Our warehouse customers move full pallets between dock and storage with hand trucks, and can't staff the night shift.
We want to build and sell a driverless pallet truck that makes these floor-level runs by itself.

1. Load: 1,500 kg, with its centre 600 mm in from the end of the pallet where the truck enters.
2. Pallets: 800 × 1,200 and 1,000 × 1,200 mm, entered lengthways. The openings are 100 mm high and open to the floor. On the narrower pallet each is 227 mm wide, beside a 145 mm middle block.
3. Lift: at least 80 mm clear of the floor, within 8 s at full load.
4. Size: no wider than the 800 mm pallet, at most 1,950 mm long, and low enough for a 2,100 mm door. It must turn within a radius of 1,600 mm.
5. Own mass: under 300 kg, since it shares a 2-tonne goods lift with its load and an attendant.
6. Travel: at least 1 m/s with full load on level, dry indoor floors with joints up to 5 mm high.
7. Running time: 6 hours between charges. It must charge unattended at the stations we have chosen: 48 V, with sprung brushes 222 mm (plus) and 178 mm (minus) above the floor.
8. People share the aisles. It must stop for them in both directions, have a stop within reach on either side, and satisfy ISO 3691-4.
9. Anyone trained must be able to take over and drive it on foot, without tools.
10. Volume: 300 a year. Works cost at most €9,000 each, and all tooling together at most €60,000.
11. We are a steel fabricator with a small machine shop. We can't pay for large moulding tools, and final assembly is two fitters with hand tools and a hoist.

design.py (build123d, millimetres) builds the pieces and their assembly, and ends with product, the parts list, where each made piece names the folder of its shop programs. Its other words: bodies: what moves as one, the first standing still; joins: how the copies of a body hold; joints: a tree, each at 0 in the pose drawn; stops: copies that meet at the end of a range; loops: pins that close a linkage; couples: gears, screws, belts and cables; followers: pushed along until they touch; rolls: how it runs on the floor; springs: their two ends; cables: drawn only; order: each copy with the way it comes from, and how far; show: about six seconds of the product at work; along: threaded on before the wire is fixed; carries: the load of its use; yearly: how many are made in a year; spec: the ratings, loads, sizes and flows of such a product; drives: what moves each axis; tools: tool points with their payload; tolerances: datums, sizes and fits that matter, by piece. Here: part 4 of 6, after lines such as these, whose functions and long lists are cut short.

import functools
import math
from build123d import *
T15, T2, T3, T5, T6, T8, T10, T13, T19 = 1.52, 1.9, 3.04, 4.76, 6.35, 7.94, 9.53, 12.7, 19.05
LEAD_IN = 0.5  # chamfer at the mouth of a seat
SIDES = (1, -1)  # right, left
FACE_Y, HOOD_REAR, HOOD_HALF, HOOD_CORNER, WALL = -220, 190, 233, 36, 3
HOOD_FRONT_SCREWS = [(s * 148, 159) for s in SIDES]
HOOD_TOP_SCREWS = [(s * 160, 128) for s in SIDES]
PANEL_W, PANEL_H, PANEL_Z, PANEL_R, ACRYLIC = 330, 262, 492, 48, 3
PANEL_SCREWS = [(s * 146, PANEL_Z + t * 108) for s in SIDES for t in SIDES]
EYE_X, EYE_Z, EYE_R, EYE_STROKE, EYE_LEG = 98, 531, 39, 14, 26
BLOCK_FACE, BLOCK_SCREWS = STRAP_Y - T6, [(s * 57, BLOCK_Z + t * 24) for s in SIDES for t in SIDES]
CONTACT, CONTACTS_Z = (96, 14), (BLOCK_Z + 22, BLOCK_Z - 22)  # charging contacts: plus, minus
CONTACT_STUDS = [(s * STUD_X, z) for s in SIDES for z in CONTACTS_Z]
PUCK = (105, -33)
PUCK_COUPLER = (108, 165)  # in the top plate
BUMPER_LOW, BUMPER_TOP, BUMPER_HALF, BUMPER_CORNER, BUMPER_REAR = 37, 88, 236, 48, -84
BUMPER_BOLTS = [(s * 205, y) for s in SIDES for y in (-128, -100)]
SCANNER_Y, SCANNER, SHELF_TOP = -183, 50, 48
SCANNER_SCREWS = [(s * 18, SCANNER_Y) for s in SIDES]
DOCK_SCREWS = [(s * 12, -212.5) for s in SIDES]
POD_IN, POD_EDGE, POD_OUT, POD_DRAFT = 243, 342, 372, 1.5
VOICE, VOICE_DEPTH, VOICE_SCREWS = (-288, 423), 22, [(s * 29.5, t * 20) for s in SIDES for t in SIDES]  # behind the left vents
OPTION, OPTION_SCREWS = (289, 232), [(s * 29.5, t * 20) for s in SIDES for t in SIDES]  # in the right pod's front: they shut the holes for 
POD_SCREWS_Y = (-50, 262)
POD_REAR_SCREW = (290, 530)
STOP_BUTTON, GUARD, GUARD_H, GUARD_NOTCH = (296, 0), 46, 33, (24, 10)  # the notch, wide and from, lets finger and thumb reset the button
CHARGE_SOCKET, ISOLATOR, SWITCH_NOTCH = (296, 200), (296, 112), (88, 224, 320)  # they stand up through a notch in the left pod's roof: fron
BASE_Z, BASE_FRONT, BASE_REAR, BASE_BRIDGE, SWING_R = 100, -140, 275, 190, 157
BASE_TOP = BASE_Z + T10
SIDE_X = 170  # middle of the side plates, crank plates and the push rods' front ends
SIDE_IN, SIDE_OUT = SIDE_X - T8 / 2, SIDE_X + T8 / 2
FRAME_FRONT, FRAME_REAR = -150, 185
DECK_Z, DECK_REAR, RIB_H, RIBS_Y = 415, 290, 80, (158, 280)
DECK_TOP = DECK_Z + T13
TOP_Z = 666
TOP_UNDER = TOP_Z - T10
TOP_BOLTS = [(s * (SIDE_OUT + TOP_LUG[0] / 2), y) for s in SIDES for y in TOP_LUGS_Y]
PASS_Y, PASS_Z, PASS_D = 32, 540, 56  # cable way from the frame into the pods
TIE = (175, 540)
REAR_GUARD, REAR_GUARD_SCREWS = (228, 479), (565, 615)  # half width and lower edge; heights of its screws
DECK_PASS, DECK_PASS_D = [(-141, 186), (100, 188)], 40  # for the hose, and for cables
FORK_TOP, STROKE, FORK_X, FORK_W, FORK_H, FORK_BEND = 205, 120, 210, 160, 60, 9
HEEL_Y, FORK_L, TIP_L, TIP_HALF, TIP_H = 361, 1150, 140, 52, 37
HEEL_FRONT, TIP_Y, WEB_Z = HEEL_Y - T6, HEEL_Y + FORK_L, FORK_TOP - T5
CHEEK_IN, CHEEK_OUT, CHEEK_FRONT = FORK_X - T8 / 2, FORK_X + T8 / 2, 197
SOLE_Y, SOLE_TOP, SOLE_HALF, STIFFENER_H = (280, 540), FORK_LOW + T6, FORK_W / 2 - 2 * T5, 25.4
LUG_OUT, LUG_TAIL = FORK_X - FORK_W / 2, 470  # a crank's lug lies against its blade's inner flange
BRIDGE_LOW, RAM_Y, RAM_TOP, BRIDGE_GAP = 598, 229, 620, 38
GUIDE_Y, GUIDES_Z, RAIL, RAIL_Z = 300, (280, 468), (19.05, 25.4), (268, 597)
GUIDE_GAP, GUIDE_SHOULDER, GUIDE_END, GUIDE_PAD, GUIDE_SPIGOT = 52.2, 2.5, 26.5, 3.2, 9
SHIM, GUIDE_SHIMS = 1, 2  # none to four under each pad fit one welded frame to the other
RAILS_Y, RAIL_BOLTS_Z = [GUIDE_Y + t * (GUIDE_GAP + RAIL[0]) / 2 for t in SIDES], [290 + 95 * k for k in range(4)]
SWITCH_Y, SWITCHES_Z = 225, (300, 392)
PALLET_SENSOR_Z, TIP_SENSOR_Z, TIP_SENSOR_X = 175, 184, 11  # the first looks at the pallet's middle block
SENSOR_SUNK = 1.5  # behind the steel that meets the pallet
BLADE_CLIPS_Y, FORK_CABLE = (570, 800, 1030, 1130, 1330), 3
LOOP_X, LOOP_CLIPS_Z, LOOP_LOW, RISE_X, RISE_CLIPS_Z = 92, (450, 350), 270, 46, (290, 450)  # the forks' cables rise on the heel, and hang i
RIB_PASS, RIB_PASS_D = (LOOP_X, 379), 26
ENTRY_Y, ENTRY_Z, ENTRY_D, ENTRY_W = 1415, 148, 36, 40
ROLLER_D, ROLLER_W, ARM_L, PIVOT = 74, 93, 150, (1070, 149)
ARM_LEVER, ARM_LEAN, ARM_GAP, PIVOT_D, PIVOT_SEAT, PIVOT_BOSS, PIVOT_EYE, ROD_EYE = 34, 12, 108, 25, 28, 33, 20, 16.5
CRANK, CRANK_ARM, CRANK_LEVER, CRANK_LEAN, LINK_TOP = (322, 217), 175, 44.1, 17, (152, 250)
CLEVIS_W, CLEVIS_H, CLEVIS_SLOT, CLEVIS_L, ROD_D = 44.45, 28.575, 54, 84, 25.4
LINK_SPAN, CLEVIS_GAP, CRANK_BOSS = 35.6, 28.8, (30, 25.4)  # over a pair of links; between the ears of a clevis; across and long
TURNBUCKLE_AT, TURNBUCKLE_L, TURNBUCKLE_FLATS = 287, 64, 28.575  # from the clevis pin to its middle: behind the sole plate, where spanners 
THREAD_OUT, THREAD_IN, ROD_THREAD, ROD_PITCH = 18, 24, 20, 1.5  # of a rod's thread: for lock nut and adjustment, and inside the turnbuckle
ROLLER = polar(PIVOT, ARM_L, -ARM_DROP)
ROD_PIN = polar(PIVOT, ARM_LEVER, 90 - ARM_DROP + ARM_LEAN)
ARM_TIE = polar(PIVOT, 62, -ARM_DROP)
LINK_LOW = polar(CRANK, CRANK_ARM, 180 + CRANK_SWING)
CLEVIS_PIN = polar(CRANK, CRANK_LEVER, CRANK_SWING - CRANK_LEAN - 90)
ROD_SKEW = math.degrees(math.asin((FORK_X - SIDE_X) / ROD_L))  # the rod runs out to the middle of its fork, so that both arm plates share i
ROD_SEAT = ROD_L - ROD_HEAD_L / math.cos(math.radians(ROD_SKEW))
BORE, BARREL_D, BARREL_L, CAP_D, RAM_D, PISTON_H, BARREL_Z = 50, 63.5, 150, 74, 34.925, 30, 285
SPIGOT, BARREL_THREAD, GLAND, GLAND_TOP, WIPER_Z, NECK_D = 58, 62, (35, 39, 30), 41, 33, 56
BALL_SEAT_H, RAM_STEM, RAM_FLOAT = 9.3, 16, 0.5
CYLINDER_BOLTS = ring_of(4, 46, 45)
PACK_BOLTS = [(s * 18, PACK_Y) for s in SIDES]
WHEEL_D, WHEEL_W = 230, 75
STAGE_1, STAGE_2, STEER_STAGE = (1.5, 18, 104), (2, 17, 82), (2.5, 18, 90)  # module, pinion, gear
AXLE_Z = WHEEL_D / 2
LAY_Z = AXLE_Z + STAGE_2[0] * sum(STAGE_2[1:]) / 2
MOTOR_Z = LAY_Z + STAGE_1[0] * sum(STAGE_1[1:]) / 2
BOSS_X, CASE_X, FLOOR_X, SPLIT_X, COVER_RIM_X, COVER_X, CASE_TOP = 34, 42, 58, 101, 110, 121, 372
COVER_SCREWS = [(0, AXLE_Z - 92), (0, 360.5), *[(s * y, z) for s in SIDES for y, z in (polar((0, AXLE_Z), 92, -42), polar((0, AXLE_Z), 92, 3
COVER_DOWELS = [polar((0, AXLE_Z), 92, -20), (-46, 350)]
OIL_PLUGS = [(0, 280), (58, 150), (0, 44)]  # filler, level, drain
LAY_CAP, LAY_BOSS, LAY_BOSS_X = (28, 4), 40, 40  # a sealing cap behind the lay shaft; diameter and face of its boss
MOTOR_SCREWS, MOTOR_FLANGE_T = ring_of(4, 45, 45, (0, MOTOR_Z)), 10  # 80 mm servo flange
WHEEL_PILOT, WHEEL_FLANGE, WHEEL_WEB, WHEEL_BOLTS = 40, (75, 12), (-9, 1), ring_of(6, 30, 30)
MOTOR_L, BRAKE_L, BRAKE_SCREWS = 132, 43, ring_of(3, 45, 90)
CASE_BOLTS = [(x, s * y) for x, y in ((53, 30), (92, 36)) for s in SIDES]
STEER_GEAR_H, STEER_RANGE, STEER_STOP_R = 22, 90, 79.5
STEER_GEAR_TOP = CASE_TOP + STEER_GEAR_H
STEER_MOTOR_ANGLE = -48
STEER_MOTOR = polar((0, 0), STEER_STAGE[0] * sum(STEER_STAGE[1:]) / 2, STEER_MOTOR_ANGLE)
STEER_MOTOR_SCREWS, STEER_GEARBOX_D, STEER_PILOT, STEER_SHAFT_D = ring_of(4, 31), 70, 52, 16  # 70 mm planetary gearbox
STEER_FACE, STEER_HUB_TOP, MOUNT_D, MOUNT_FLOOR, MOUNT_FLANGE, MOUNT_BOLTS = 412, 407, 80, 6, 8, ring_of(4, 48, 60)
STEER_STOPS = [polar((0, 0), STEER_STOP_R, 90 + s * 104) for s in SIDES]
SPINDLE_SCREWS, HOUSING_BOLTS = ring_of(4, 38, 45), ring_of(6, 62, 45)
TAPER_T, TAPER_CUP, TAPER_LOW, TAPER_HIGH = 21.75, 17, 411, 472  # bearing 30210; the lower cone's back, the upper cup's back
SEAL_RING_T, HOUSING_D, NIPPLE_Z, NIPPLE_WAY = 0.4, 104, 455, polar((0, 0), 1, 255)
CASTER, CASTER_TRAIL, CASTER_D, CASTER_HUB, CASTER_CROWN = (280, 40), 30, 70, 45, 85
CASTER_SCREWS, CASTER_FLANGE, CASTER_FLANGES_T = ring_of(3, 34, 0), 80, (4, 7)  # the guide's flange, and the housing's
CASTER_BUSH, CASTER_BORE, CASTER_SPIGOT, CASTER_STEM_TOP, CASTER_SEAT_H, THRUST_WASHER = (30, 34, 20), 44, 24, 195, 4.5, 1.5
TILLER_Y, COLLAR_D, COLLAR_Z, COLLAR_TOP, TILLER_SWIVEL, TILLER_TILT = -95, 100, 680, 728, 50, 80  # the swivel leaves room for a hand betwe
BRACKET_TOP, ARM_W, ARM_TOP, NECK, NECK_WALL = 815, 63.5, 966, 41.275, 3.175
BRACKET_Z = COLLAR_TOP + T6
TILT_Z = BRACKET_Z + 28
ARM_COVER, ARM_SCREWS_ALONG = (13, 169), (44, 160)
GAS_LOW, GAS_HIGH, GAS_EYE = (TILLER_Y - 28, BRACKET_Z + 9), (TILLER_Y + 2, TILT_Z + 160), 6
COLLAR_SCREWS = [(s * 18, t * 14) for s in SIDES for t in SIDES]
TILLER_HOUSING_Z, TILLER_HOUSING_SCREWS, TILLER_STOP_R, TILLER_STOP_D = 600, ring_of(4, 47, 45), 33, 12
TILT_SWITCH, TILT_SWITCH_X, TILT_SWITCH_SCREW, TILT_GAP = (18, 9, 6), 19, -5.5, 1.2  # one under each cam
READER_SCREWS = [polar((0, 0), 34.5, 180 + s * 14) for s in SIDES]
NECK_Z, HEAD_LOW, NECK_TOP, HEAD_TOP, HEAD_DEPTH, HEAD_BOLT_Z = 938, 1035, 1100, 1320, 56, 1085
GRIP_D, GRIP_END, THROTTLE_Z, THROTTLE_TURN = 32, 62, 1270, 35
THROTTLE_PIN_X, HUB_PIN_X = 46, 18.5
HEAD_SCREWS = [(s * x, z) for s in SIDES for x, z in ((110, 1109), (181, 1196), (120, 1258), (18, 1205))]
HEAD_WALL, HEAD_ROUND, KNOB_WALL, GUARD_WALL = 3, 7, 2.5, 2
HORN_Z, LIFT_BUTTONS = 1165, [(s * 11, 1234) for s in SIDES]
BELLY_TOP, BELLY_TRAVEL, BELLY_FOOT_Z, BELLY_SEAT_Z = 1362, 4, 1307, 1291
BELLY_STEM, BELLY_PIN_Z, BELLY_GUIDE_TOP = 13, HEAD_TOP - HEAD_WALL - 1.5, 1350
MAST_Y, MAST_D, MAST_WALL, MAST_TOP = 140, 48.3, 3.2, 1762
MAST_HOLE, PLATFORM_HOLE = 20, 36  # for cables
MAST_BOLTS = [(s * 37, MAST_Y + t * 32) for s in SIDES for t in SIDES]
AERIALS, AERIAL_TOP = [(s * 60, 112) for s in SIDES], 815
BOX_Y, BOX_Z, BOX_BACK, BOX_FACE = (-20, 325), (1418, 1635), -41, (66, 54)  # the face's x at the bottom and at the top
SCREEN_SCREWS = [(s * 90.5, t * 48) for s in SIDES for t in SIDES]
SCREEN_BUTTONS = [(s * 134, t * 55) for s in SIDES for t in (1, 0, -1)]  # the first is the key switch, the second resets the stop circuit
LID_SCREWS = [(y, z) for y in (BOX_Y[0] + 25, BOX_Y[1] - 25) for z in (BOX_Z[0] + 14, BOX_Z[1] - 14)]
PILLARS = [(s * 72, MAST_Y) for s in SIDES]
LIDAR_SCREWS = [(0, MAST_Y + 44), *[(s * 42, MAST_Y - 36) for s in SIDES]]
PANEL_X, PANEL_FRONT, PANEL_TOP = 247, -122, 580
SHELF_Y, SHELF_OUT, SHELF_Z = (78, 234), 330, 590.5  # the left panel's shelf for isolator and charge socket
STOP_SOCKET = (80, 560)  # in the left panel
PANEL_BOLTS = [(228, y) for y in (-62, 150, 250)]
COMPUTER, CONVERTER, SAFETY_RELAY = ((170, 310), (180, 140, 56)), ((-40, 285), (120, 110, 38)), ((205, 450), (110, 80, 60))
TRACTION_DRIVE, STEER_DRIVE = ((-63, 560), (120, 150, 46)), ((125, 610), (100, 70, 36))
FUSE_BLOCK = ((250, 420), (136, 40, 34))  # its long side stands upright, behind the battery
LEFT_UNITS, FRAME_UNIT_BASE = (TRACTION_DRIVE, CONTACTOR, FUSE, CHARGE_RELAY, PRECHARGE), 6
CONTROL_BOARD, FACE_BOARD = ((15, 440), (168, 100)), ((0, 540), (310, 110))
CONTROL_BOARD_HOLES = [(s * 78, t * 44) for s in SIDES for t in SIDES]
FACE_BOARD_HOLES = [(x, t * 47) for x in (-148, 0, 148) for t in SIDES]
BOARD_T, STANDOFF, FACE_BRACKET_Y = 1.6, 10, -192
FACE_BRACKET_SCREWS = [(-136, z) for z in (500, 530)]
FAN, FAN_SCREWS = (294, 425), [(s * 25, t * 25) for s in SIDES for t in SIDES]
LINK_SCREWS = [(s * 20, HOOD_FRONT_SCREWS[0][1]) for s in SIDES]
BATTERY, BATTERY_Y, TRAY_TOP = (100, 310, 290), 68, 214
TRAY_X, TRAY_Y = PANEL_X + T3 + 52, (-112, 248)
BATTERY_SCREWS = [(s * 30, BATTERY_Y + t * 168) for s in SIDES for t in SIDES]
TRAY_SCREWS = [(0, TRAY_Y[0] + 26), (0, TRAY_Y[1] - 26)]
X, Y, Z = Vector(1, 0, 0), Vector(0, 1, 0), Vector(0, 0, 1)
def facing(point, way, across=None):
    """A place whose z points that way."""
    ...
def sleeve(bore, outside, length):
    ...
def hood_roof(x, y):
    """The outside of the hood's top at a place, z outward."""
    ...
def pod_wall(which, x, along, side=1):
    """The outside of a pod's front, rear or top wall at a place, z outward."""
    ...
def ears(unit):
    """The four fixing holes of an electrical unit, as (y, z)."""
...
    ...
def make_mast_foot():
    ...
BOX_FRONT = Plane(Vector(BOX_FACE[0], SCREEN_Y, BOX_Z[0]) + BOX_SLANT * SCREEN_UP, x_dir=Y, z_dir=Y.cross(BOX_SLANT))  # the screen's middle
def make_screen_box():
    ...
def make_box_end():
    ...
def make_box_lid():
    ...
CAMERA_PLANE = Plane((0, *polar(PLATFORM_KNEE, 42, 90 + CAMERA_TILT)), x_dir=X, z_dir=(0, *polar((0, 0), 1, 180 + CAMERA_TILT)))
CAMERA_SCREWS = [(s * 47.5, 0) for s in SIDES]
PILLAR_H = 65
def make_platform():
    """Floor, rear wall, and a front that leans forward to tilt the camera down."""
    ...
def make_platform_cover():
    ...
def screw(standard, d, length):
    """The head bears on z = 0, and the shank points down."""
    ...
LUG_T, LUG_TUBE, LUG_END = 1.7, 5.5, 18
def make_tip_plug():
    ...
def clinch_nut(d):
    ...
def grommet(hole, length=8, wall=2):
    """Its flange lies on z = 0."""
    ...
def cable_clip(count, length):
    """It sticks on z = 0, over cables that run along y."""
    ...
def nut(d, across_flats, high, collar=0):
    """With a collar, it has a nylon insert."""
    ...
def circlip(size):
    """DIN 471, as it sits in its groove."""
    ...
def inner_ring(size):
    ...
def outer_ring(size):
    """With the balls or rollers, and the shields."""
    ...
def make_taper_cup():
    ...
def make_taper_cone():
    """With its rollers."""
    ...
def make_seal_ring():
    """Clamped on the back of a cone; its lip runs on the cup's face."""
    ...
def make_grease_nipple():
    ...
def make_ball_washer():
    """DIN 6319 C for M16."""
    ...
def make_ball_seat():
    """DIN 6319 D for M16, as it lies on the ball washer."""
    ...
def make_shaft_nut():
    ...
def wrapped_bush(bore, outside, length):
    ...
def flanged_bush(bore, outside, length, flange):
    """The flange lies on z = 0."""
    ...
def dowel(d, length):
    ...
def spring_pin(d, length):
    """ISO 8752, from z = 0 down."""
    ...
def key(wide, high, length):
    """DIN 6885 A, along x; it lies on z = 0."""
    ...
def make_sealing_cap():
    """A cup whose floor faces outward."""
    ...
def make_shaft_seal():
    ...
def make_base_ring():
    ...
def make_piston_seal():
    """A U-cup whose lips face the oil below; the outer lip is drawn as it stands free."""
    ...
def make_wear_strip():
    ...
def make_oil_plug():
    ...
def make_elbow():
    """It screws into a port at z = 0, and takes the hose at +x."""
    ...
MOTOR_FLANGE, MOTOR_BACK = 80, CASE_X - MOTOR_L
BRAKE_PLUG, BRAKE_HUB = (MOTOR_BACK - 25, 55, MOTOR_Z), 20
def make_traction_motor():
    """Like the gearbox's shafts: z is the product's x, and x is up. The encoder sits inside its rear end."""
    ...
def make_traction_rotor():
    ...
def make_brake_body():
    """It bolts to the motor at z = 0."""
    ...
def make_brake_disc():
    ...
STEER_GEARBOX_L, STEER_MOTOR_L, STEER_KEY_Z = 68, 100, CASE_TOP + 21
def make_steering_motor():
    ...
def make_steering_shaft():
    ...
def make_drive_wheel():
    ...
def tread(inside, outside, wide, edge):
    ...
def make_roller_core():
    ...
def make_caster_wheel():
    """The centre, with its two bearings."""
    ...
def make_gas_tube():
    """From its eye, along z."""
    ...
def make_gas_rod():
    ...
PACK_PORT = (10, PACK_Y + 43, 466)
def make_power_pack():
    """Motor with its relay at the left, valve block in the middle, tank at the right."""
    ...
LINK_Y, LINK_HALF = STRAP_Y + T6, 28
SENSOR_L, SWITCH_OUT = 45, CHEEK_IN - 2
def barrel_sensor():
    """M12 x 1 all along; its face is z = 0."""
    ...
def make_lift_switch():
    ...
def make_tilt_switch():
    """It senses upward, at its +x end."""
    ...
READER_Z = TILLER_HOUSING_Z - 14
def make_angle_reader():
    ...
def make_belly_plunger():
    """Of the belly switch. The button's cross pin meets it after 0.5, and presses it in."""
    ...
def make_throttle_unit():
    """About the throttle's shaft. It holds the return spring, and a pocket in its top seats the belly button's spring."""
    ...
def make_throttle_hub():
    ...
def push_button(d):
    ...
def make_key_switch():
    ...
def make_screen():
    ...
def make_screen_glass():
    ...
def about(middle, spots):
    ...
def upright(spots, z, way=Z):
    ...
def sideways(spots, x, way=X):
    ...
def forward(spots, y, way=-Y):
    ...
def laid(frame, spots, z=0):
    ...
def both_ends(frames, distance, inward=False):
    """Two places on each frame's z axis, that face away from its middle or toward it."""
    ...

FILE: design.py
def pair(x, y=0, z=0):
    return [Pos(s * x, y, z) for s in SIDES]


def axes(x, spot):
    """A cross axis on each side."""
    return [facing((s * x, *spot), X) for s in SIDES]


FLIP, KEYED = Rot(0, 180, 0), Rot(0, 90, 0)
AXLE, LAY, MOTOR = (facing((0, 0, z), X, Z) for z in (AXLE_Z, LAY_Z, MOTOR_Z))
ROTOR = MOTOR * Rot(0, 0, 180 / STAGE_1[1])
BRAKE = MOTOR * Pos(0, 0, MOTOR_BACK) * FLIP
STEER_SHAFT = Pos(*STEER_MOTOR) * Rot(0, 0, STEER_MOTOR_ANGLE + 180 + 180 / STEER_STAGE[1])
CYLINDER, TILLER = Pos(0, RAM_Y, BARREL_Z), Pos(0, TILLER_Y)
THROTTLE, TILT = Pos(0, TILLER_Y, THROTTLE_Z), facing((0, TILLER_Y, TILT_Z), X)
CRANKS, CRANK_SHAFTS = axes(CRANK_X, CRANK), axes(CHEEK_OUT - CRANK_SPAN / 2, CRANK)
ROD_WAY = (Vector(0, *ROD_PIN) - Vector(0, *CLEVIS_PIN)).normalized()
RODS = [facing((s * SIDE_X, *CLEVIS_PIN), ROD_WAY, s * X) for s in SIDES]
ROD_AXES = [at * Rot(0, ROD_SKEW, 0) for at in RODS]
GAS_WAY = (Vector(0, *GAS_HIGH) - Vector(0, *GAS_LOW)).normalized()
STUBS = [facing((s * SIDE_OUT, GUIDE_Y, z), s * X) for s in SIDES for z in GUIDES_Z]
CASTER_AXLES = axes(CASTER[0], (CASTER[1] + CASTER_TRAIL, CASTER_D / 2))
STOPS = [pod_wall("top", *STOP_BUTTON, s).location for s in SIDES]
SOCKET_PLACE, ISOLATOR_PLACE = (Pos(-x, y, SHELF_Z) for x, y in (CHARGE_SOCKET, ISOLATOR))
STOP_SOCKET_PLACE, COUPLER_PLACE = facing((-PANEL_X - T3, *STOP_SOCKET), -X), Pos(*PUCK_COUPLER, TOP_Z)
BLADE_WALL = FORK_X - FORK_W / 2 + T5
LOOP_WALLS = (HEEL_FRONT, RIBS_Y[1] + T8)
POD_REAR_WALLS = [pod_wall("rear", *POD_REAR_SCREW, s).location for s in SIDES]
POD_UNITS = [spot for unit in (COMPUTER, CONVERTER, SAFETY_RELAY) for spot in ears(unit)]
ROOF_PUCK, OPTION_WALL = hood_roof(*PUCK).location, pod_wall("front", *OPTION).location
VOICE_PLACE = facing((VOICE[0], PANEL_FRONT, VOICE[1]), -Y)
STUDS, WASHER_T, STUD_NUT_H = forward(CONTACT_STUDS, BLOCK_FACE, Y), 1.6, 5
LUGS = [at * Pos(0, 0, T6 + WASHER_T + 2 * STUD_NUT_H) * Rot(0, 0, 180) for at in STUDS[2:]]
FAN_PLACE = facing((FAN[0], PANEL_FRONT + T3, FAN[1]), Y)
CONTROL_BASE, FACE_BASE = facing((PANEL_X + T3, *CONTROL_BOARD[0]), X), facing((0, FACE_BRACKET_Y, FACE_BOARD[0][1]), -Y)
HEAD_FRONT = TILLER_Y - HEAD_DEPTH / 2
MOUNTS = {unit: facing((x, *unit[0]), way * X, way * Y) for x, way, units in ((PANEL_X + T3, 1, (COMPUTER, CONVERTER, SAFETY_RELAY)), (-SIDE_IN, 1, LEFT_UNITS), (SIDE_IN, -1, (STEER_DRIVE,))) for unit in units}
MOUNTS[FUSE_BLOCK] = facing((-PANEL_X - T3, *FUSE_BLOCK[0]), -X, Z)
TIP_SENSORS = [facing((s * (FORK_X + TIP_SENSOR_X), TIP_Y - SENSOR_SUNK, TIP_SENSOR_Z), Y, Z) for s in SIDES]
TIP_CAMERA, TIP_PLUG = facing((FORK_X - TIP_SENSOR_X, TIP_Y - SENSOR_SUNK, TIP_SENSOR_Z), Y, Z), facing((TIP_SENSOR_X - FORK_X, TIP_Y - T5, TIP_SENSOR_Z), -Y)
PALLET_SENSOR = facing((0, HEEL_Y - SENSOR_SUNK, PALLET_SENSOR_Z), Y)
SCREEN_SWITCHES = laid(BOX_FRONT.location, SCREEN_BUTTONS)
PIVOT_PINS, ROLLER_AXLES = ([facing((s * FORK_X, *spot), X, way) for s in SIDES] for spot, way in ARM_PINS)
LINK_PINS, CLEVIS_PINS = [*axes(SIDE_X, LINK_TOP), *axes(SIDE_X, LINK_LOW)], axes(SIDE_X, CLEVIS_PIN)
LAY_BEARINGS = [LAY * Pos(0, 0, z) for z in (FLOOR_X - 12, SPLIT_X + 1)]
TILLER_BEARINGS = [TILLER * Pos(0, 0, z) for z in (TILLER_HOUSING_Z, TOP_UNDER - 17)]
TAPERS = [Pos(0, 0, TAPER_LOW + TAPER_T) * FLIP, Pos(0, 0, TAPER_HIGH)]
NIPPLE = facing(Vector(NIPPLE_WAY) * (HOUSING_D / 2) + NIPPLE_Z * Z, Vector(NIPPLE_WAY), Z)
BALL_SEAT = Pos(0, RAM_Y, RAM_TOP - BALL_SEAT_H)

PLACES = {
    "Deck rib": [Pos(0, y) for y in RIBS_Y],
    "Link boss": axes(SIDE_X, LINK_TOP),
    "Top lug": upright(TOP_BOLTS, TOP_UNDER),
    "Hood post": upright(HOOD_TOP_SCREWS, TOP_Z),
    "Guide stub": STUBS,
    "Guide nut, thread lock": [at * Pos(0, 0, -T8) * FLIP for at in STUBS],
    "Guide bearing inner ring": [at * Pos(0, 0, GUIDE_SHOULDER) for at in STUBS],
    "Guide bearing outer ring": [at * Pos(0, 0, GUIDE_SHOULDER) for at in STUBS],
    "Guide circlip": [at * Pos(0, 0, GUIDE_CLIP) for at in STUBS],
    "Guide shim": [at * Pos(0, 0, GUIDE_END + k * SHIM) for k in range(GUIDE_SHIMS) for at in STUBS],
    "Guide pad": [at * Pos(0, 0, GUIDE_END + GUIDE_SHIMS * SHIM) * FLIP for at in STUBS],
    "Steering bearing outer ring": TAPERS,
    "Steering bearing inner ring": TAPERS,
    "Steering seal ring": TAPERS,
    "Steering mount washer": upright(about(STEER_MOTOR, MOUNT_BOLTS), DECK_TOP + MOUNT_FLANGE),
    "Gearbox bearing inner ring": LAY_BEARINGS,
    "Gearbox bearing outer ring": LAY_BEARINGS,
    "Cover dowel": sideways(COVER_DOWELS, SPLIT_X - 8),
    "Oil plug ring": sideways(OIL_PLUGS, COVER_RIM_X),
    "Oil plug": sideways(OIL_PLUGS, COVER_RIM_X + 1),
    "Frame grommet": [facing((s * SIDE_IN, PASS_Y, PASS_Z), -s * X) for s in SIDES] + [facing((s * (PANEL_X + T3), PASS_Y, PASS_Z), s * X) for s in SIDES],
    "Deck grommet": upright(DECK_PASS, DECK_TOP),
    "Blade clip": [facing((s * BLADE_WALL, y, TIP_SENSOR_Z), s * X, Z) for s in SIDES for y in BLADE_CLIPS_Y],
    "Loop clip": forward([*[(RISE_X, z) for z in RISE_CLIPS_Z], (LOOP_X, LOOP_CLIPS_Z[0])], LOOP_WALLS[0]) + forward([(LOOP_X, LOOP_CLIPS_Z[1])], LOOP_WALLS[1], Y),
    "Tilt switch": [Pos(s * TILT_SWITCH_X, TILLER_Y, BRACKET_Z) * Rot(0, 0, 90 - 90 * s) for s in SIDES],
    "Tilt cam": pair(ARM_W / 2 - T3 - T8 / 2, TILLER_Y, TILT_Z),
    "Neck packer": pair((NECK + T8) / 2, TILLER_Y, (NECK_Z + ARM_TOP) / 2),
    "Head washer": both_ends([facing((0, TILLER_Y, HEAD_BOLT_Z), Y)], HEAD_DEPTH / 2),
    "Lid nut": sideways(LID_SCREWS, BOX_BACK + T2),
    "Pillar nut": upright(PILLARS, MAST_TOP, -Z),
    "Panel nut": sideways(POD_UNITS, PANEL_X, -X) + forward(about(FAN, FAN_SCREWS), PANEL_FRONT),
    "Fuse block nut": sideways(FUSE_BLOCK_EARS, -PANEL_X),
    "Pod nut": [at * Pos(0, 0, -WALL - T3) * FLIP for at in POD_REAR_WALLS],
    "Tray nut": upright(about((-TRAY_X, 0), BATTERY_SCREWS), TRAY_TOP - T3, -Z),
    "Hose elbow": [CYLINDER * Pos(0, 0, -13) * FLIP, facing(PACK_PORT, Y, -X)],
    **{name: [Pos(s * CASTER[0], CASTER[1]) * Rot(0, 0, 90 - 90 * s) for s in SIDES] for name in ("Caster guide", "Caster housing")},
    "Caster bush": [at * Pos(0, 0, z) for at in pair(*CASTER) for z in (BASE_Z + 0.25, CASTER_ROOF + 0.25)],
    "Caster crown": pair(*CASTER),
    "Caster leg": [at * leg for at in pair(*CASTER) for leg in pair(CASTER_HALF - T5 / 2)],
    "Caster stem": pair(*CASTER),
    "Caster spring": pair(*CASTER, CASTER_CLIP + CASTER_SEAT_H),
    "Caster spring seat": pair(*CASTER, CASTER_CLIP),
    "Caster stem circlip": pair(*CASTER, CASTER_CLIP),
    "Caster axle": CASTER_AXLES,
    "Caster axle circlip": both_ends(CASTER_AXLES, CASTER_GRIP / 2),
    "Caster wheel": CASTER_AXLES,
    "Caster tyre": CASTER_AXLES,
    "Pivot doubler": both_ends(axes(FORK_X, PIVOT), FORK_W / 2 - T5, True),
    "Pivot bush": both_ends(axes(FORK_X, PIVOT), FORK_W / 2 - T5 - T6, True),
    "Blade stiffener": [at * bar for at in pair(FORK_X) for bar in pair(SOLE_HALF + T5 / 2)],
    "Tip plate": pair(FORK_X),
    "Tip skirt": pair(FORK_X),
    "Entry lug": [at * lug for at in pair(FORK_X) for lug in pair((ENTRY_W + 1 + T5) / 2)],
    "Entry roller": axes(FORK_X, (ENTRY_Y, ENTRY_Z)),
    "Entry pin": axes(FORK_X, (ENTRY_Y, ENTRY_Z)),
    "Entry circlip": both_ends(axes(FORK_X, (ENTRY_Y, ENTRY_Z)), ENTRY_GRIP / 2),
    "Cheek": pair(CHEEK_IN + T8 / 2),
    "Guide rail": [Pos(s * (CHEEK_IN - RAIL[1] / 2), y) for y in RAILS_Y for s in SIDES],
    "Bridge rib": [Pos(0, RAM_Y + t * (BRIDGE_GAP + T13) / 2) for t in SIDES],
    "Crank lug": pair(LUG_OUT - T13 / 2),
    "Crank shaft": CRANK_SHAFTS,
    "Crank tube": CRANKS,
    "Crank plate": pair(SIDE_X),
    "Crank boss": CLEVIS_PINS,
    "Crank bush": both_ends(CRANKS, CRANK_TUBE_HALF),
    "Crank shim": [at for crank, shaft in zip(CRANKS, CRANK_SHAFTS) for at in both_ends([crank], CRANK_ROOM, True) + both_ends([shaft], CRANK_SPAN / 2)],
    "Crank circlip": both_ends(CRANK_SHAFTS, CRANK_GRIP / 2),
    "Link bush": [at * Pos(0, 0, -7.5) for at in LINK_PINS],
    "Lift link": [Pos(s * SIDE_X + t * (LINK_SPAN - T8) / 2, 0) for s in SIDES for t in SIDES],
    "Link pin": LINK_PINS,
    "Link circlip": both_ends(LINK_PINS, LINK_GRIP / 2),
    "Clevis bush": [at * Pos(0, 0, -12.5) for at in CLEVIS_PINS],
    "Clevis washer": both_ends(CLEVIS_PINS, CLEVIS_GAP / 2, True),
    "Clevis pin": CLEVIS_PINS,
    "Clevis circlip": both_ends(CLEVIS_PINS, CLEVIS_GRIP / 2),
    "Clevis": [at * Rot(90, 0, 0) for at in RODS],
    "Clevis rod": [at * Pos(0, 0, CLEVIS_L) for at in ROD_AXES],
    "Clevis rod nut": [at * Pos(0, 0, TURNBUCKLE_AT - TURNBUCKLE_L / 2) * FLIP for at in ROD_AXES],
    "Turnbuckle": [at * Pos(0, 0, TURNBUCKLE_AT - TURNBUCKLE_L / 2) for at in ROD_AXES],
    "Rod lock nut": [at * Pos(0, 0, TURNBUCKLE_AT + TURNBUCKLE_L / 2) for at in ROD_AXES],
    "Push rod": [at * Pos(0, 0, ROD_SEAT) * FLIP for at in ROD_AXES],
    "Rod head": [facing((s * FORK_X, *ROD_PIN), X, ROD_WAY) for s in SIDES],
    "Rod bush": both_ends(axes(FORK_X, ROD_PIN), ROD_HEAD_HALF),
    "Rod pin": axes(FORK_X, ROD_PIN),
    "Rod circlip": both_ends(axes(FORK_X, ROD_PIN), ROD_PIN_GRIP / 2),
    "Arm plate": [Pos(s * FORK_X + t * ARM_PLATE_X, 0) for s in SIDES for t in SIDES],
    "Arm tie": axes(FORK_X, ARM_TIE),
    "Pivot pin": PIVOT_PINS,
    "Roller axle": ROLLER_AXLES,
    "Pivot spring pin": [at * Pos(0, 0, t * ARM_PLATE_X) * KEYED * Pos(0, 0, 18) for at in PIVOT_PINS for t in SIDES],
    "Axle spring pin": [at * Pos(0, 0, t * ARM_PLATE_X) * KEYED * Pos(0, 0, 14) for at in ROLLER_AXLES for t in SIDES],
    "Roller spacer": both_ends(axes(FORK_X, ROLLER), ROLLER_W / 2),
    "Roller bearing inner ring": both_ends(axes(FORK_X, ROLLER), ROLLER_W / 2, True),
    "Roller bearing outer ring": both_ends(axes(FORK_X, ROLLER), ROLLER_W / 2, True),
    "Load roller": axes(FORK_X, ROLLER),
    "Load roller tyre": axes(FORK_X, ROLLER),
    "Fork tip sensor": TIP_SENSORS,
    "Fork sensor nut": [at * Pos(0, 0, SENSOR_SUNK - wall) * FLIP for at, wall in zip((*TIP_SENSORS, TIP_CAMERA, PALLET_SENSOR), (T5, T5, T5, T6))],
    "Lift switch": sideways([(SWITCH_Y, z) for z in SWITCHES_Z], SWITCH_OUT),
    "Lift switch nut": [at for z in SWITCHES_Z for at in both_ends([facing((SIDE_X, SWITCH_Y, z), X)], T8 / 2)],
    "Tiller bearing inner ring": TILLER_BEARINGS,
    "Tiller bearing outer ring": TILLER_BEARINGS,
    "Bracket cheek": pair(BRACKET_IN + T6 / 2),
    "Spring lug": pair((GAS_EYE + 1 + T5) / 2),
    "Tilt bush": both_ends([TILT], BRACKET_IN, True),
    "Tilt circlip": both_ends([TILT], TILT_GRIP / 2),
    "Spring spacer": both_ends([facing((0, *GAS_HIGH), X)], GAS_EYE / 2 + 0.15),
    "Lower spring circlip": both_ends([facing((0, *GAS_LOW), X, -Y)], GAS_LOW_GRIP / 2),
    "Upper spring circlip": both_ends([facing((0, *GAS_HIGH), X)], GAS_HIGH_GRIP / 2),
    "Arm strip": laid(ARM_FRONT.location, [(0, along) for along in ARM_SCREWS_ALONG]),
    "Throttle": [THROTTLE * Rot(0, 0, 90 - 90 * s) for s in SIDES],
    "Grip tube": [THROTTLE * Rot(0, 0, 90 - 90 * s) for s in SIDES],
    "Throttle pin": upright([(s * THROTTLE_PIN_X, TILLER_Y) for s in SIDES], THROTTLE_Z + 12),
    "Lift button": forward(LIFT_BUTTONS, HEAD_FRONT),
    "Lift button nut": forward(LIFT_BUTTONS, HEAD_FRONT + HEAD_WALL, Y),
    "Box end": [Pos(0, y) for y in (BOX_Y[0], BOX_Y[1] - T2)],
    "Screen button": SCREEN_SWITCHES[1:],
    "Screen button nut": [at * Pos(0, 0, -T2) * FLIP for at in SCREEN_SWITCHES[1:]],
    "Lidar spacer": upright(LIDAR_SCREWS, MAST_TOP + T3),
    "Cover pillar": upright(PILLARS, MAST_TOP + T3),
    "Aerial": upright(AERIALS, TOP_Z),
    "Aerial nut": upright(AERIALS, TOP_UNDER, -Z),
    "Panel tie": [facing((s * SIDE_OUT, *TIE), s * X) for s in SIDES],
    "Board standoff": [*laid(CONTROL_BASE, CONTROL_BOARD_HOLES), *laid(FACE_BASE, FACE_BOARD_HOLES)],
    "Bumper spacer": upright(BUMPER_BOLTS, BUMPER_TOP),
    "Hood washer": forward(HOOD_FRONT_SCREWS, FACE_Y) + [Pos(hood_roof(x, y + 7).origin - 7 * Y) for x, y in HOOD_TOP_SCREWS],
    "Eye diffuser": pair(EYE_X),
    "Face nut": forward(PANEL_SCREWS, FACE_Y + WALL, Y),
    "Option nut": [at * FLIP for at in laid(OPTION_WALL, OPTION_SCREWS, -WALL)],
    "Charge contact": forward([(0, z) for z in CONTACTS_Z], BLOCK_FACE),
    "Contact stud": STUDS,
    "Contact washer": [at * Pos(0, 0, T6) for at in STUDS] + [at * Pos(0, 0, LUG_T) for at in LUGS],
    "Contact nut": [at * Pos(0, 0, T6 + WASHER_T + k * STUD_NUT_H) for k in range(2) for at in STUDS],
    "Contact lug": LUGS,
    "Lug nut": [at * Pos(0, 0, LUG_T + WASHER_T) for at in LUGS],
    "Stop guard": STOPS,
    "Emergency stop": [at * Pos(0, 0, 2) for at in STOPS],
    "Emergency stop head": [at * Pos(0, 0, 2) for at in STOPS],
    "Emergency stop nut": [at * Pos(0, 0, -WALL) * FLIP for at in STOPS],
}
CAP, BUTTON, HEXAGON = "ISO4762", "ISO7380", "ISO4017"
SCREWS = {  # standard, thread, length, and where the heads bear
    "Motor screw, thread lock": (CAP, 6, 20, sideways(MOTOR_SCREWS, CASE_X - MOTOR_FLANGE_T, -X)),
    "Brake screw": (CAP, 5, 50, laid(BRAKE, BRAKE_SCREWS, BRAKE_L)),
    "Gear cover screw": (CAP, 5, 20, sideways(COVER_SCREWS, COVER_RIM_X)),
    "Wheel screw, thread lock": (CAP, 8, 20, [at * FLIP for at in laid(AXLE, WHEEL_BOLTS, WHEEL_WEB[0])]),
    "Gear case bolt, thread lock": (CAP, 10, 35, upright(CASE_BOLTS, STEER_GEAR_TOP)),
    "Spindle bolt, thread lock": (CAP, 10, 35, upright(SPINDLE_SCREWS, CASE_TOP, -Z)),
    "Steering dog, thread lock": (CAP, 12, 20, upright([(0, STEER_STOP_R)], STEER_GEAR_TOP)),
    "Steering stop, thread lock": (CAP, 12, 30, upright(STEER_STOPS, DECK_TOP)),
    "Steering housing bolt": (CAP, 8, 25, upright(HOUSING_BOLTS, DECK_TOP + 12)),
    "Steering motor screw, thread lock": (CAP, 5, 12, upright(about(STEER_MOTOR, STEER_MOTOR_SCREWS), STEER_FACE - MOUNT_FLOOR, -Z)),
    "Steering mount bolt, thread lock": (CAP, 6, 20, [at * Pos(0, 0, 1.6) for at in PLACES["Steering mount washer"]]),
    "Rear guard screw, thread lock": (BUTTON, 4, 8, forward([(s * SIDE_X, z) for s in SIDES for z in REAR_GUARD_SCREWS], FRAME_REAR + T15, Y)),
    "Power pack bolt": (CAP, 8, 25, upright(PACK_BOLTS, DECK_Z, -Z)),
    "Cylinder bolt": (CAP, 8, 25, upright(about((0, RAM_Y), CYLINDER_BOLTS), DECK_TOP + 13)),
    "Ram screw, thread lock": (CAP, 10, 20, upright([(0, RAM_Y)], RAM_TOP + T13 + RAM_FLOAT + 2.5)),
    "Rail bolt, thread lock": (CAP, 10, 25, [at for y in RAILS_Y for s in SIDES for at in sideways([(y, z) for z in RAIL_BOLTS_Z], s * CHEEK_OUT, s * X)]),
    "Top plate screw, thread lock": (BUTTON, 8, 20, upright(TOP_BOLTS, TOP_Z)),
    "Caster screw, thread lock": (CAP, 6, 20, [place for at in PLACES["Caster housing"] for place in laid(at, CASTER_SCREWS, BASE_TOP + sum(CASTER_FLANGES_T))]),
    "Tiller housing screw, thread lock": (CAP, 6, 20, upright(about((0, TILLER_Y), TILLER_HOUSING_SCREWS), TOP_UNDER - 10, -Z)),
    "Reader screw, nylon patch": (CAP, 3, 20, upright(about((0, TILLER_Y), READER_SCREWS), READER_Z, -Z)),
    "Collar screw": (CAP, 8, 65, laid(TILLER, COLLAR_SCREWS, BRACKET_Z)),
    "Tilt switch screw, nylon patch": (BUTTON, 3, 12, [at * Pos(TILT_SWITCH_SCREW, 0, TILT_SWITCH[2]) for at in PLACES["Tilt switch"]]),
    "Arm cover screw, thread lock": (BUTTON, 4, 6, laid(ARM_FRONT.location, ARM_SCREWS, T15)),
    "Head screw": ("TAPPING", 3.5, 13, forward(HEAD_SCREWS, TILLER_Y + HEAD_WALL, Y)),
    "Head bolt": (BUTTON, 8, 70, forward([(0, HEAD_BOLT_Z)], HEAD_FRONT - 1.6)),
    "Mast bolt, thread lock": (CAP, 10, 20, upright(MAST_BOLTS, TOP_Z + T10)),
    "Screen screw": (CAP, 3, 6, [at * FLIP for at in laid(BOX_FRONT.location, SCREEN_SCREWS, -T2)]),
    "Lid screw, thread lock": (BUTTON, 4, 6, sideways(LID_SCREWS, BOX_BACK - T15, -X)),
    "Camera screw, thread lock": (BUTTON, 4, 8, [at * FLIP for at in laid(CAMERA_PLANE.location, CAMERA_SCREWS, -T3)]),
    "Lidar screw": (CAP, 5, 25, upright(LIDAR_SCREWS, MAST_TOP, -Z)),
    "Platform screw, thread lock": (BUTTON, 4, 6, upright(PILLARS, MAST_TOP + T3 + PILLAR_H + T15)),
    "Drive screw, thread lock": (CAP, 4, 16, [at for unit in LEFT_UNITS for at in sideways(ears(unit), -SIDE_OUT, -X)] + sideways(ears(STEER_DRIVE), SIDE_OUT)),
    "Unit screw, thread lock": (CAP, 4, 8, sideways(POD_UNITS, PANEL_X + T3 + 3) + sideways(FUSE_BLOCK_EARS, -PANEL_X - T3 - 3, -X)),
    "Board screw": (BUTTON, 3, 6, [at * Pos(0, 0, STANDOFF + BOARD_T) for at in PLACES["Board standoff"]]),
    "Fan screw, nylon patch": (CAP, 4, 30, laid(FAN_PLACE, FAN_SCREWS, 25)),
    "Panel bolt, thread lock": (CAP, 6, 12, upright([(s * x, y) for s in SIDES for x, y in PANEL_BOLTS], BASE_TOP + T3)),
    "Tie screw": (CAP, 6, 90, [facing((s * (PANEL_X + T3), *TIE), s * X) for s in SIDES]),
    "Tray screw, thread lock": (CAP, 6, 12, upright(about((-TRAY_X, 0), TRAY_SCREWS), BASE_TOP + T3)),
    "Battery screw, thread lock": (HEXAGON, 5, 10, upright(about((-TRAY_X, 0), BATTERY_SCREWS), TRAY_TOP + 3)),

    "Face bracket screw, thread lock": (CAP, 5, 10, [at for s in SIDES for at in sideways(FACE_BRACKET_SCREWS, s * (SIDE_OUT + T3), s * X)]),
    "Charger link screw, nylon patch": (CAP, 4, 8, forward(LINK_SCREWS, LINK_Y + 3.5, Y)),
    "Scanner screw": (BUTTON, 3, 8, upright(SCANNER_SCREWS + DOCK_SCREWS, SHELF_TOP - T3, -Z)),
    "Bumper bolt": (CAP, 8, 25, upright(BUMPER_BOLTS, BUMPER_TOP - T3, -Z)),
    "Face screw": (BUTTON, 4, 12, forward(PANEL_SCREWS, FACE_Y - ACRYLIC)),
    "Contact block screw, nylon patch": (BUTTON, 4, 12, forward(BLOCK_SCREWS, BLOCK_FACE)),
    "Hood screw, nylon patch": (BUTTON, 6, 12, [at * Pos(0, 0, 1.6) for at in PLACES["Hood washer"]]),
    "Voice module screw, nylon patch": (BUTTON, 3, 8, [at * FLIP for at in laid(VOICE_PLACE, VOICE_SCREWS, -T3)]),
    "Option screw": (BUTTON, 3, 10, laid(OPTION_WALL, OPTION_SCREWS)),
    "Pod screw, nylon patch": (BUTTON, 5, 12, [at for s, rear in zip(SIDES, POD_REAR_WALLS) for at in (*sideways([(y, BASE_Z + T10 / 2) for y in POD_SCREWS_Y], s * POD_OUT, s * X), rear)]),
}
PLACES.update({name: entry[3] for name, entry in SCREWS.items()})


def each(name, piece=None):
    """The copies of a piece, or of the screw of that name, in their places."""
    piece = screw(*SCREWS[name][:3]) if piece is None else piece
    return [place * piece for place in PLACES[name]]


if __name__ == "__main__":
    assembly = Compound(children=[
        make_base_plate(),  # Base plate-1
        Pos(SIDE_X, 0) * make_right_side_plate(),  # Right side plate-1
        Pos(-SIDE_X, 0) * make_left_side_plate(),  # Left side plate-1
        make_deck(),  # Deck-1
        *each("Deck rib", make_deck_rib()),  # Deck rib
        make_top_plate(),  # Top plate-1
        *each("Top lug", make_top_lug()),  # Top lug
        *each("Link boss", make_link_boss()),  # Link boss
        *each("Hood post", make_hood_post()),  # Hood post
        make_hood_strap(),  # Hood strap-1
        make_rear_guard(),  # Rear guard-1
        *each("Frame grommet", grommet(PASS_D)),  # Frame grommet
        *each("Deck grommet", grommet(DECK_PASS_D, T13)),  # Deck grommet
        facing((RIB_PASS[0], RIBS_Y[1], RIB_PASS[1]), -Y) * grommet(RIB_PASS_D, T8),  # Rib grommet-1
        *each("Guide stub", make_guide_stub()),  # Guide stub
        *each("Guide nut, thread lock", nut(20, 30, 10)),  # Guide nut, thread lock
        *each("Guide bearing inner ring", inner_ring("LR5204")),  # Guide bearing inner ring
        *each("Guide bearing outer ring", outer_ring("LR5204")),  # Guide bearing outer ring
        *each("Guide circlip", circlip(20)),  # Guide circlip
        *each("Guide shim", sleeve(9, 15, SHIM)),  # Guide shim
        *each("Guide pad", make_guide_pad()),  # Guide pad
        make_steering_housing(),  # Steering housing-1
        NIPPLE * make_grease_nipple(),  # Grease nipple-1
        *each("Steering bearing outer ring", make_taper_cup()),  # Steering bearing outer ring
        *each("Steering bearing inner ring", make_taper_cone()),  # Steering bearing inner ring
        *each("Steering seal ring", make_seal_ring()),  # Steering seal ring
        make_steering_spindle(),  # Steering spindle-1
        Pos(0, 0, TAPER_HIGH + TAPER_T + SEAL_RING_T) * make_shaft_nut(),  # Spindle nut-1
        make_steering_gear(),  # Steering gear-1
        Pos(*STEER_MOTOR) * make_steering_mount(),  # Steering mount-1
        *each("Steering mount washer", sleeve(6.4, 12, 1.6)),  # Steering mount washer
        Pos(*STEER_MOTOR) * make_steering_motor(),  # Steering motor-1
        STEER_SHAFT * make_steering_shaft(),  # Steering motor shaft-1
        STEER_SHAFT * make_steering_pinion(),  # Steering pinion-1
        STEER_SHAFT * Pos(5, 0, STEER_KEY_Z) * KEYED * key(5, 5, 25),  # Steering key-1
        STEER_SHAFT * Pos(0, 0, CASE_TOP) * circlip(STEER_SHAFT_D),  # Steering circlip-1
        make_gear_case(),  # Gear case-1
        make_gear_cover(),  # Gear cover-1
        *each("Cover dowel", dowel(6, 16)),  # Cover dowel
        *each("Oil plug ring", sleeve(10.2, 14, 1)),  # Oil plug ring
        *each("Oil plug", make_oil_plug()),  # Oil plug
        MOTOR * make_traction_motor(),  # Traction motor-1
        ROTOR * make_traction_rotor(),  # Traction motor rotor-1
        ROTOR * make_motor_pinion(),  # Motor pinion-1
        ROTOR * Pos(3.5, 0, MOTOR_KEY) * KEYED * key(4, 4, 14),  # Motor key-1
        ROTOR * Pos(0, 0, GEAR_1_X[1] + 1) * circlip(12),  # Motor circlip-1
        BRAKE * make_brake_body(),  # Brake-1
        ROTOR * Pos(0, 0, MOTOR_BACK) * Rot(180, 0, 0) * make_brake_disc(),  # Brake disc-1
        ROTOR * Pos(4, 0, MOTOR_BACK - BRAKE_HUB / 2) * KEYED * key(5, 5, 16),  # Brake key-1
        LAY * make_lay_shaft(),  # Lay shaft-1
        LAY * make_lay_gear(),  # Lay gear-1
        LAY * Pos(8.5, 0, LAY_KEY) * KEYED * key(8, 7, 14),  # Lay key-1
        LAY * Pos(0, 0, FLOOR_X) * sleeve(25, 35, 1),  # Lay shim-1
        LAY * Pos(0, 0, LAY_BOSS_X + LEAD_IN) * make_sealing_cap(),  # Lay cap-1
        *each("Gearbox bearing inner ring", inner_ring(6005)),  # Gearbox bearing inner ring
        *each("Gearbox bearing outer ring", outer_ring(6005)),  # Gearbox bearing outer ring
        AXLE * make_wheel_axle(),  # Wheel axle-1
        AXLE * make_axle_gear(),  # Axle gear-1
        AXLE * make_axle_spacer(),  # Axle spacer-1
        AXLE * Pos(11, 0, AXLE_KEY) * KEYED * key(8, 7, 20),  # Axle key-1
        AXLE * Pos(0, 0, GEAR_2_X[1]) * circlip(30),  # Axle circlip-1
        AXLE * Pos(0, 0, CASE_X + 1) * inner_ring("NJ206"),  # Wheel bearing inner ring-1
        AXLE * Pos(0, 0, CASE_X + 1) * outer_ring("NJ206"),  # Wheel bearing outer ring-1
        AXLE * Pos(0, 0, SPLIT_X + 1) * inner_ring("NJ205"),  # Axle bearing inner ring-1
        AXLE * Pos(0, 0, SPLIT_X + 1) * outer_ring("NJ205"),  # Axle bearing outer ring-1
        AXLE * Pos(0, 0, BOSS_X + 0.5) * make_shaft_seal(),  # Axle seal-1
        AXLE * make_drive_wheel(),  # Drive wheel-1
        AXLE * tread(WHEEL_D - 40, WHEEL_D, WHEEL_W, 6),  # Drive tyre-1
        *each("Caster housing", make_caster_housing()),  # Caster housing
        *each("Caster guide", make_caster_guide()),  # Caster guide
        *each("Caster bush", wrapped_bush(*CASTER_BUSH)),  # Caster bush
        *each("Caster crown", make_caster_crown()),  # Caster crown
        *each("Caster leg", make_caster_leg()),  # Caster leg
        *each("Caster stem", make_caster_stem()),  # Caster stem
        *each("Caster spring", make_caster_spring()),  # Caster spring
        *each("Caster spring seat", make_caster_spring_seat()),  # Caster spring seat
        *each("Caster stem circlip", circlip(CASTER_BUSH[0])),  # Caster stem circlip
        *each("Caster axle", make_caster_axle()),  # Caster axle
        *each("Caster axle circlip", circlip(12)),  # Caster axle circlip
        *each("Caster wheel", make_caster_wheel()),  # Caster wheel
        *each("Caster tyre", tread(56, CASTER_D, 40, 3)),  # Caster tyre
        make_power_pack(),  # Power pack-1
        *each("Hose elbow", make_elbow()),  # Hose elbow
        CYLINDER * make_barrel(),  # Barrel-1
        CYLINDER * make_cylinder_base(),  # Cylinder base-1
        CYLINDER * Pos(0, 0, 3.7) * make_base_ring(),  # Base O-ring-1
        CYLINDER * Pos(0, 0, BARREL_L) * make_cylinder_head(),  # Cylinder head-1
        CYLINDER * Pos(0, 0, BARREL_L) * wrapped_bush(*GLAND),  # Gland bush-1
        CYLINDER * Pos(0, 0, BARREL_L + WIPER_Z) * sleeve(RAM_D, 43, 5),  # Ram wiper-1
        CYLINDER * Pos(0, 0, STROKE) * make_piston(),  # Piston-1
        CYLINDER * Pos(0, 0, STROKE + 5) * make_piston_seal(),  # Piston seal-1
        CYLINDER * Pos(0, 0, STROKE + 16.15) * make_wear_strip(),  # Wear strip-1
        CYLINDER * Pos(0, 0, BARREL_L) * make_ram(),  # Ram-1
        BALL_SEAT * make_ball_washer(),  # Ball washer-1
        BALL_SEAT * make_ball_seat(),  # Ball seat-1
        Pos(FORK_X, 0) * make_right_blade(),  # Right blade-1
        Pos(-FORK_X, 0) * make_left_blade(),  # Left blade-1
        *each("Blade stiffener", make_blade_stiffener()),  # Blade stiffener
        make_sole_plate(),  # Sole plate-1
        *each("Pivot doubler", make_pivot_doubler()),  # Pivot doubler
        *each("Pivot bush", flanged_bush(PIVOT_D, PIVOT_SEAT, 11.5, 35)),  # Pivot bush
        *each("Tip plate", make_tip_plate()),  # Tip plate
        *each("Tip skirt", make_tip_skirt()),  # Tip skirt
        *each("Entry lug", make_entry_lug()),  # Entry lug
        *each("Entry roller", make_entry_roller()),  # Entry roller
        *each("Entry pin", make_entry_pin()),  # Entry pin
        *each("Entry circlip", circlip(10)),  # Entry circlip
        make_heel_plate(),  # Heel plate-1
        *each("Cheek", make_cheek()),  # Cheek
        *each("Crank lug", make_crank_lug()),  # Crank lug
        *each("Guide rail", make_guide_rail()),  # Guide rail
        *each("Bridge rib", make_bridge_rib()),  # Bridge rib
        make_ram_pad(),  # Ram pad-1
        Pos(0, RAM_Y, RAM_TOP + T13 + RAM_FLOAT) * sleeve(10.5, 30, 2.5),  # Ram washer-1
        *each("Blade clip", cable_clip(2, 10)),  # Blade clip
        *each("Loop clip", cable_clip(4, 20)),  # Loop clip
        make_bridge_cap(),  # Bridge cap-1
        *each("Crank shaft", make_crank_shaft()),  # Crank shaft
        *each("Crank shim", sleeve(25, 35, SHIM)),  # Crank shim
        *each("Crank circlip", circlip(25)),  # Crank circlip
        *each("Crank tube", make_crank_tube()),  # Crank tube
        *each("Crank plate", make_crank_plate()),  # Crank plate
        *each("Crank boss", make_crank_boss()),  # Crank boss
        *each("Crank bush", flanged_bush(25, 28, 21.5, 35)),  # Crank bush
        *each("Link bush", wrapped_bush(16, 18, 15)),  # Link bush
        *each("Lift link", make_lift_link()),  # Lift link
        *each("Link pin", make_link_pin()),  # Link pin
        *each("Link circlip", circlip(16)),  # Link circlip
        *each("Clevis", make_clevis()),  # Clevis
        *each("Clevis bush", wrapped_bush(20, 23, 25)),  # Clevis bush
        *each("Clevis washer", sleeve(20.1, 32, THRUST_WASHER)),  # Clevis washer
        *each("Clevis pin", make_clevis_pin()),  # Clevis pin
        *each("Clevis circlip", circlip(20)),  # Clevis circlip
        *each("Clevis rod", make_clevis_rod()),  # Clevis rod
        *each("Clevis rod nut", nut(ROD_THREAD, 30, 10)),  # Clevis rod nut
        *each("Turnbuckle", make_turnbuckle()),  # Turnbuckle
        *each("Rod lock nut", nut(ROD_THREAD, 30, 10)),  # Rod lock nut
        *each("Push rod", make_push_rod()),  # Push rod
        *each("Rod head", make_rod_head()),  # Rod head
        *each("Rod bush", flanged_bush(20, 23, 21.5, 30)),  # Rod bush
        *each("Rod pin", make_rod_pin()),  # Rod pin
        *each("Rod circlip", circlip(20)),  # Rod circlip
        *each("Arm plate", make_arm_plate()),  # Arm plate
        *each("Arm tie", make_arm_tie()),  # Arm tie
        *each("Pivot pin", make_pivot_pin()),  # Pivot pin
        *each("Pivot spring pin", spring_pin(5, 36)),  # Pivot spring pin
        *each("Roller axle", make_roller_axle()),  # Roller axle
        *each("Axle spring pin", spring_pin(5, 28)),  # Axle spring pin
        *each("Roller spacer", make_roller_spacer()),  # Roller spacer
        *each("Roller bearing inner ring", inner_ring(6204)),  # Roller bearing inner ring
        *each("Roller bearing outer ring", outer_ring(6204)),  # Roller bearing outer ring
        *each("Load roller", make_roller_core()),  # Load roller
        *each("Load roller tyre", tread(56, ROLLER_D, ROLLER_W, 3)),  # Load roller tyre
        TIP_CAMERA * barrel_sensor(),  # Fork tip camera-1
        TIP_PLUG * make_tip_plug(),  # Tip plug-1
        *each("Fork tip sensor", barrel_sensor()),  # Fork tip sensor
        PALLET_SENSOR * barrel_sensor(),  # Pallet sensor-1
        *each("Fork sensor nut", nut(12, 17, 4)),  # Fork sensor nut
        *each("Lift switch", make_lift_switch()),  # Lift switch
        *each("Lift switch nut", nut(12, 17, 4)),  # Lift switch nut
        TILLER * make_tiller_housing(),  # Tiller housing-1
        *each("Tiller bearing inner ring", inner_ring(6206)),  # Tiller bearing inner ring
        *each("Tiller bearing outer ring", outer_ring(6206)),  # Tiller bearing outer ring
        TILLER * make_tiller_spindle(),  # Tiller spindle-1
        TILLER * Pos(0, TILLER_STOP_R, TOP_UNDER + 2) * dowel(TILLER_STOP_D, 32),  # Tiller stop pin-1
        TILLER * Pos(0, 0, TILLER_HOUSING_Z - 1.5) * circlip(30),  # Tiller circlip-1
        TILLER * Pos(0, 0, READER_Z) * sleeve(30.1, 50, 10),  # Tiller encoder ring-1
        TILLER * make_angle_reader(),  # Tiller encoder reader-1
        TILLER * make_tiller_collar(),  # Tiller collar-1
        make_bracket_base(),  # Bracket base-1
        *each("Bracket cheek", make_bracket_cheek()),  # Bracket cheek
        *each("Spring lug", make_spring_lug()),  # Spring lug
        *each("Tilt bush", flanged_bush(12, 14, 7, 20)),  # Tilt bush
        *each("Tilt switch", make_tilt_switch()),  # Tilt switch
        TILLER * Pos(0, 0, BRACKET_Z) * grommet(16, T6, 1.5),  # Tiller grommet-1
        TILT * make_tilt_pin(),  # Tilt pin-1
        *each("Tilt circlip", circlip(12)),  # Tilt circlip
        make_tiller_arm(),  # Tiller arm-1
        *each("Tilt cam", make_tilt_cam()),  # Tilt cam
        *each("Arm strip", make_arm_strip()),  # Arm strip
        ARM_FRONT.location * make_arm_cover(),  # Arm cover-1
        TILLER * make_tiller_neck(),  # Tiller neck-1
        *each("Neck packer", make_neck_packer()),  # Neck packer
        facing((0, *GAS_HIGH), -GAS_WAY, GAS_WAY.cross(X)) * make_gas_tube(),  # Gas spring-1
        facing((0, *GAS_LOW), GAS_WAY, GAS_WAY.cross(X)) * make_gas_rod(),  # Gas spring rod-1
        facing((0, *GAS_LOW), X) * make_lower_spring_pin(),  # Lower spring pin-1
        facing((0, *GAS_HIGH), X) * make_upper_spring_pin(),  # Upper spring pin-1
        *each("Spring spacer", make_spring_spacer()),  # Spring spacer
        *each("Lower spring circlip", circlip(8)),  # Lower spring circlip
        *each("Upper spring circlip", circlip(8)),  # Upper spring circlip
        TILLER * make_head_front(),  # Head front-1
        TILLER * make_head_rear(),  # Head rear-1
        *each("Head washer", sleeve(8.4, 16, 1.6)),  # Head washer
        facing((0, TILLER_Y + HEAD_DEPTH / 2 + 1.6, HEAD_BOLT_Z), Y) * nut(8, 13, 6.8, 2.4),  # Head nut-1
        THROTTLE * make_throttle_unit(),  # Throttle sensor-1
        THROTTLE * make_throttle_hub(),  # Throttle sensor hub-1
        THROTTLE * make_belly_plunger(),  # Belly switch plunger-1
        THROTTLE * make_throttle_shaft(),  # Throttle shaft-1
        THROTTLE * Pos(HUB_PIN_X, 0, 6) * spring_pin(3, 12),  # Hub pin-1
        *each("Throttle", make_throttle()),  # Throttle
        *each("Grip tube", make_grip_tube()),  # Grip tube
        *each("Throttle pin", spring_pin(3, 24)),  # Throttle pin
        TILLER * make_belly_button(),  # Belly button-1
        facing((12, TILLER_Y, BELLY_PIN_Z), X) * spring_pin(3, 24),  # Belly pin-1
        TILLER * Pos(0, 0, BELLY_SEAT_Z) * make_belly_spring(),  # Belly spring-1
        facing((0, HEAD_FRONT, HORN_Z), -Y) * push_button(22),  # Horn button-1
        facing((0, HEAD_FRONT + HEAD_WALL, HORN_Z), Y) * nut(22, 25, 3),  # Horn button nut-1
        *each("Lift button", push_button(12)),  # Lift button
        *each("Lift button nut", nut(12, 14, 3)),  # Lift button nut
        make_mast_foot(),  # Mast foot-1
        Pos(0, MAST_Y) * make_mast_pipe(),  # Mast pipe-1
        make_screen_box(),  # Screen box-1
        *each("Box end", make_box_end()),  # Box end
        facing((0, MAST_Y + MAST_D / 2, MAST_CABLE_Z), Y) * grommet(MAST_HOLE),  # Mast grommet-1
        *each("Lid nut", clinch_nut(4)),  # Lid nut
        make_box_lid(),  # Box lid-1
        BOX_FRONT.location * make_screen(),  # Screen-1
        BOX_FRONT.location * make_screen_glass(),  # Screen glass-1
        SCREEN_SWITCHES[0] * make_key_switch(),  # Key switch-1
        SCREEN_SWITCHES[0] * Pos(0, 0, -T2) * FLIP * nut(22, 25, 3),  # Key switch nut-1
        *each("Screen button", push_button(22)),  # Screen button
        *each("Screen button nut", nut(22, 25, 3)),  # Screen button nut
        make_platform(),  # Platform-1
        Pos(0, MAST_Y, MAST_TOP + T3) * grommet(PLATFORM_HOLE),  # Platform grommet-1
        *each("Pillar nut", clinch_nut(4)),  # Pillar nut
        make_platform_cover(),  # Platform cover-1
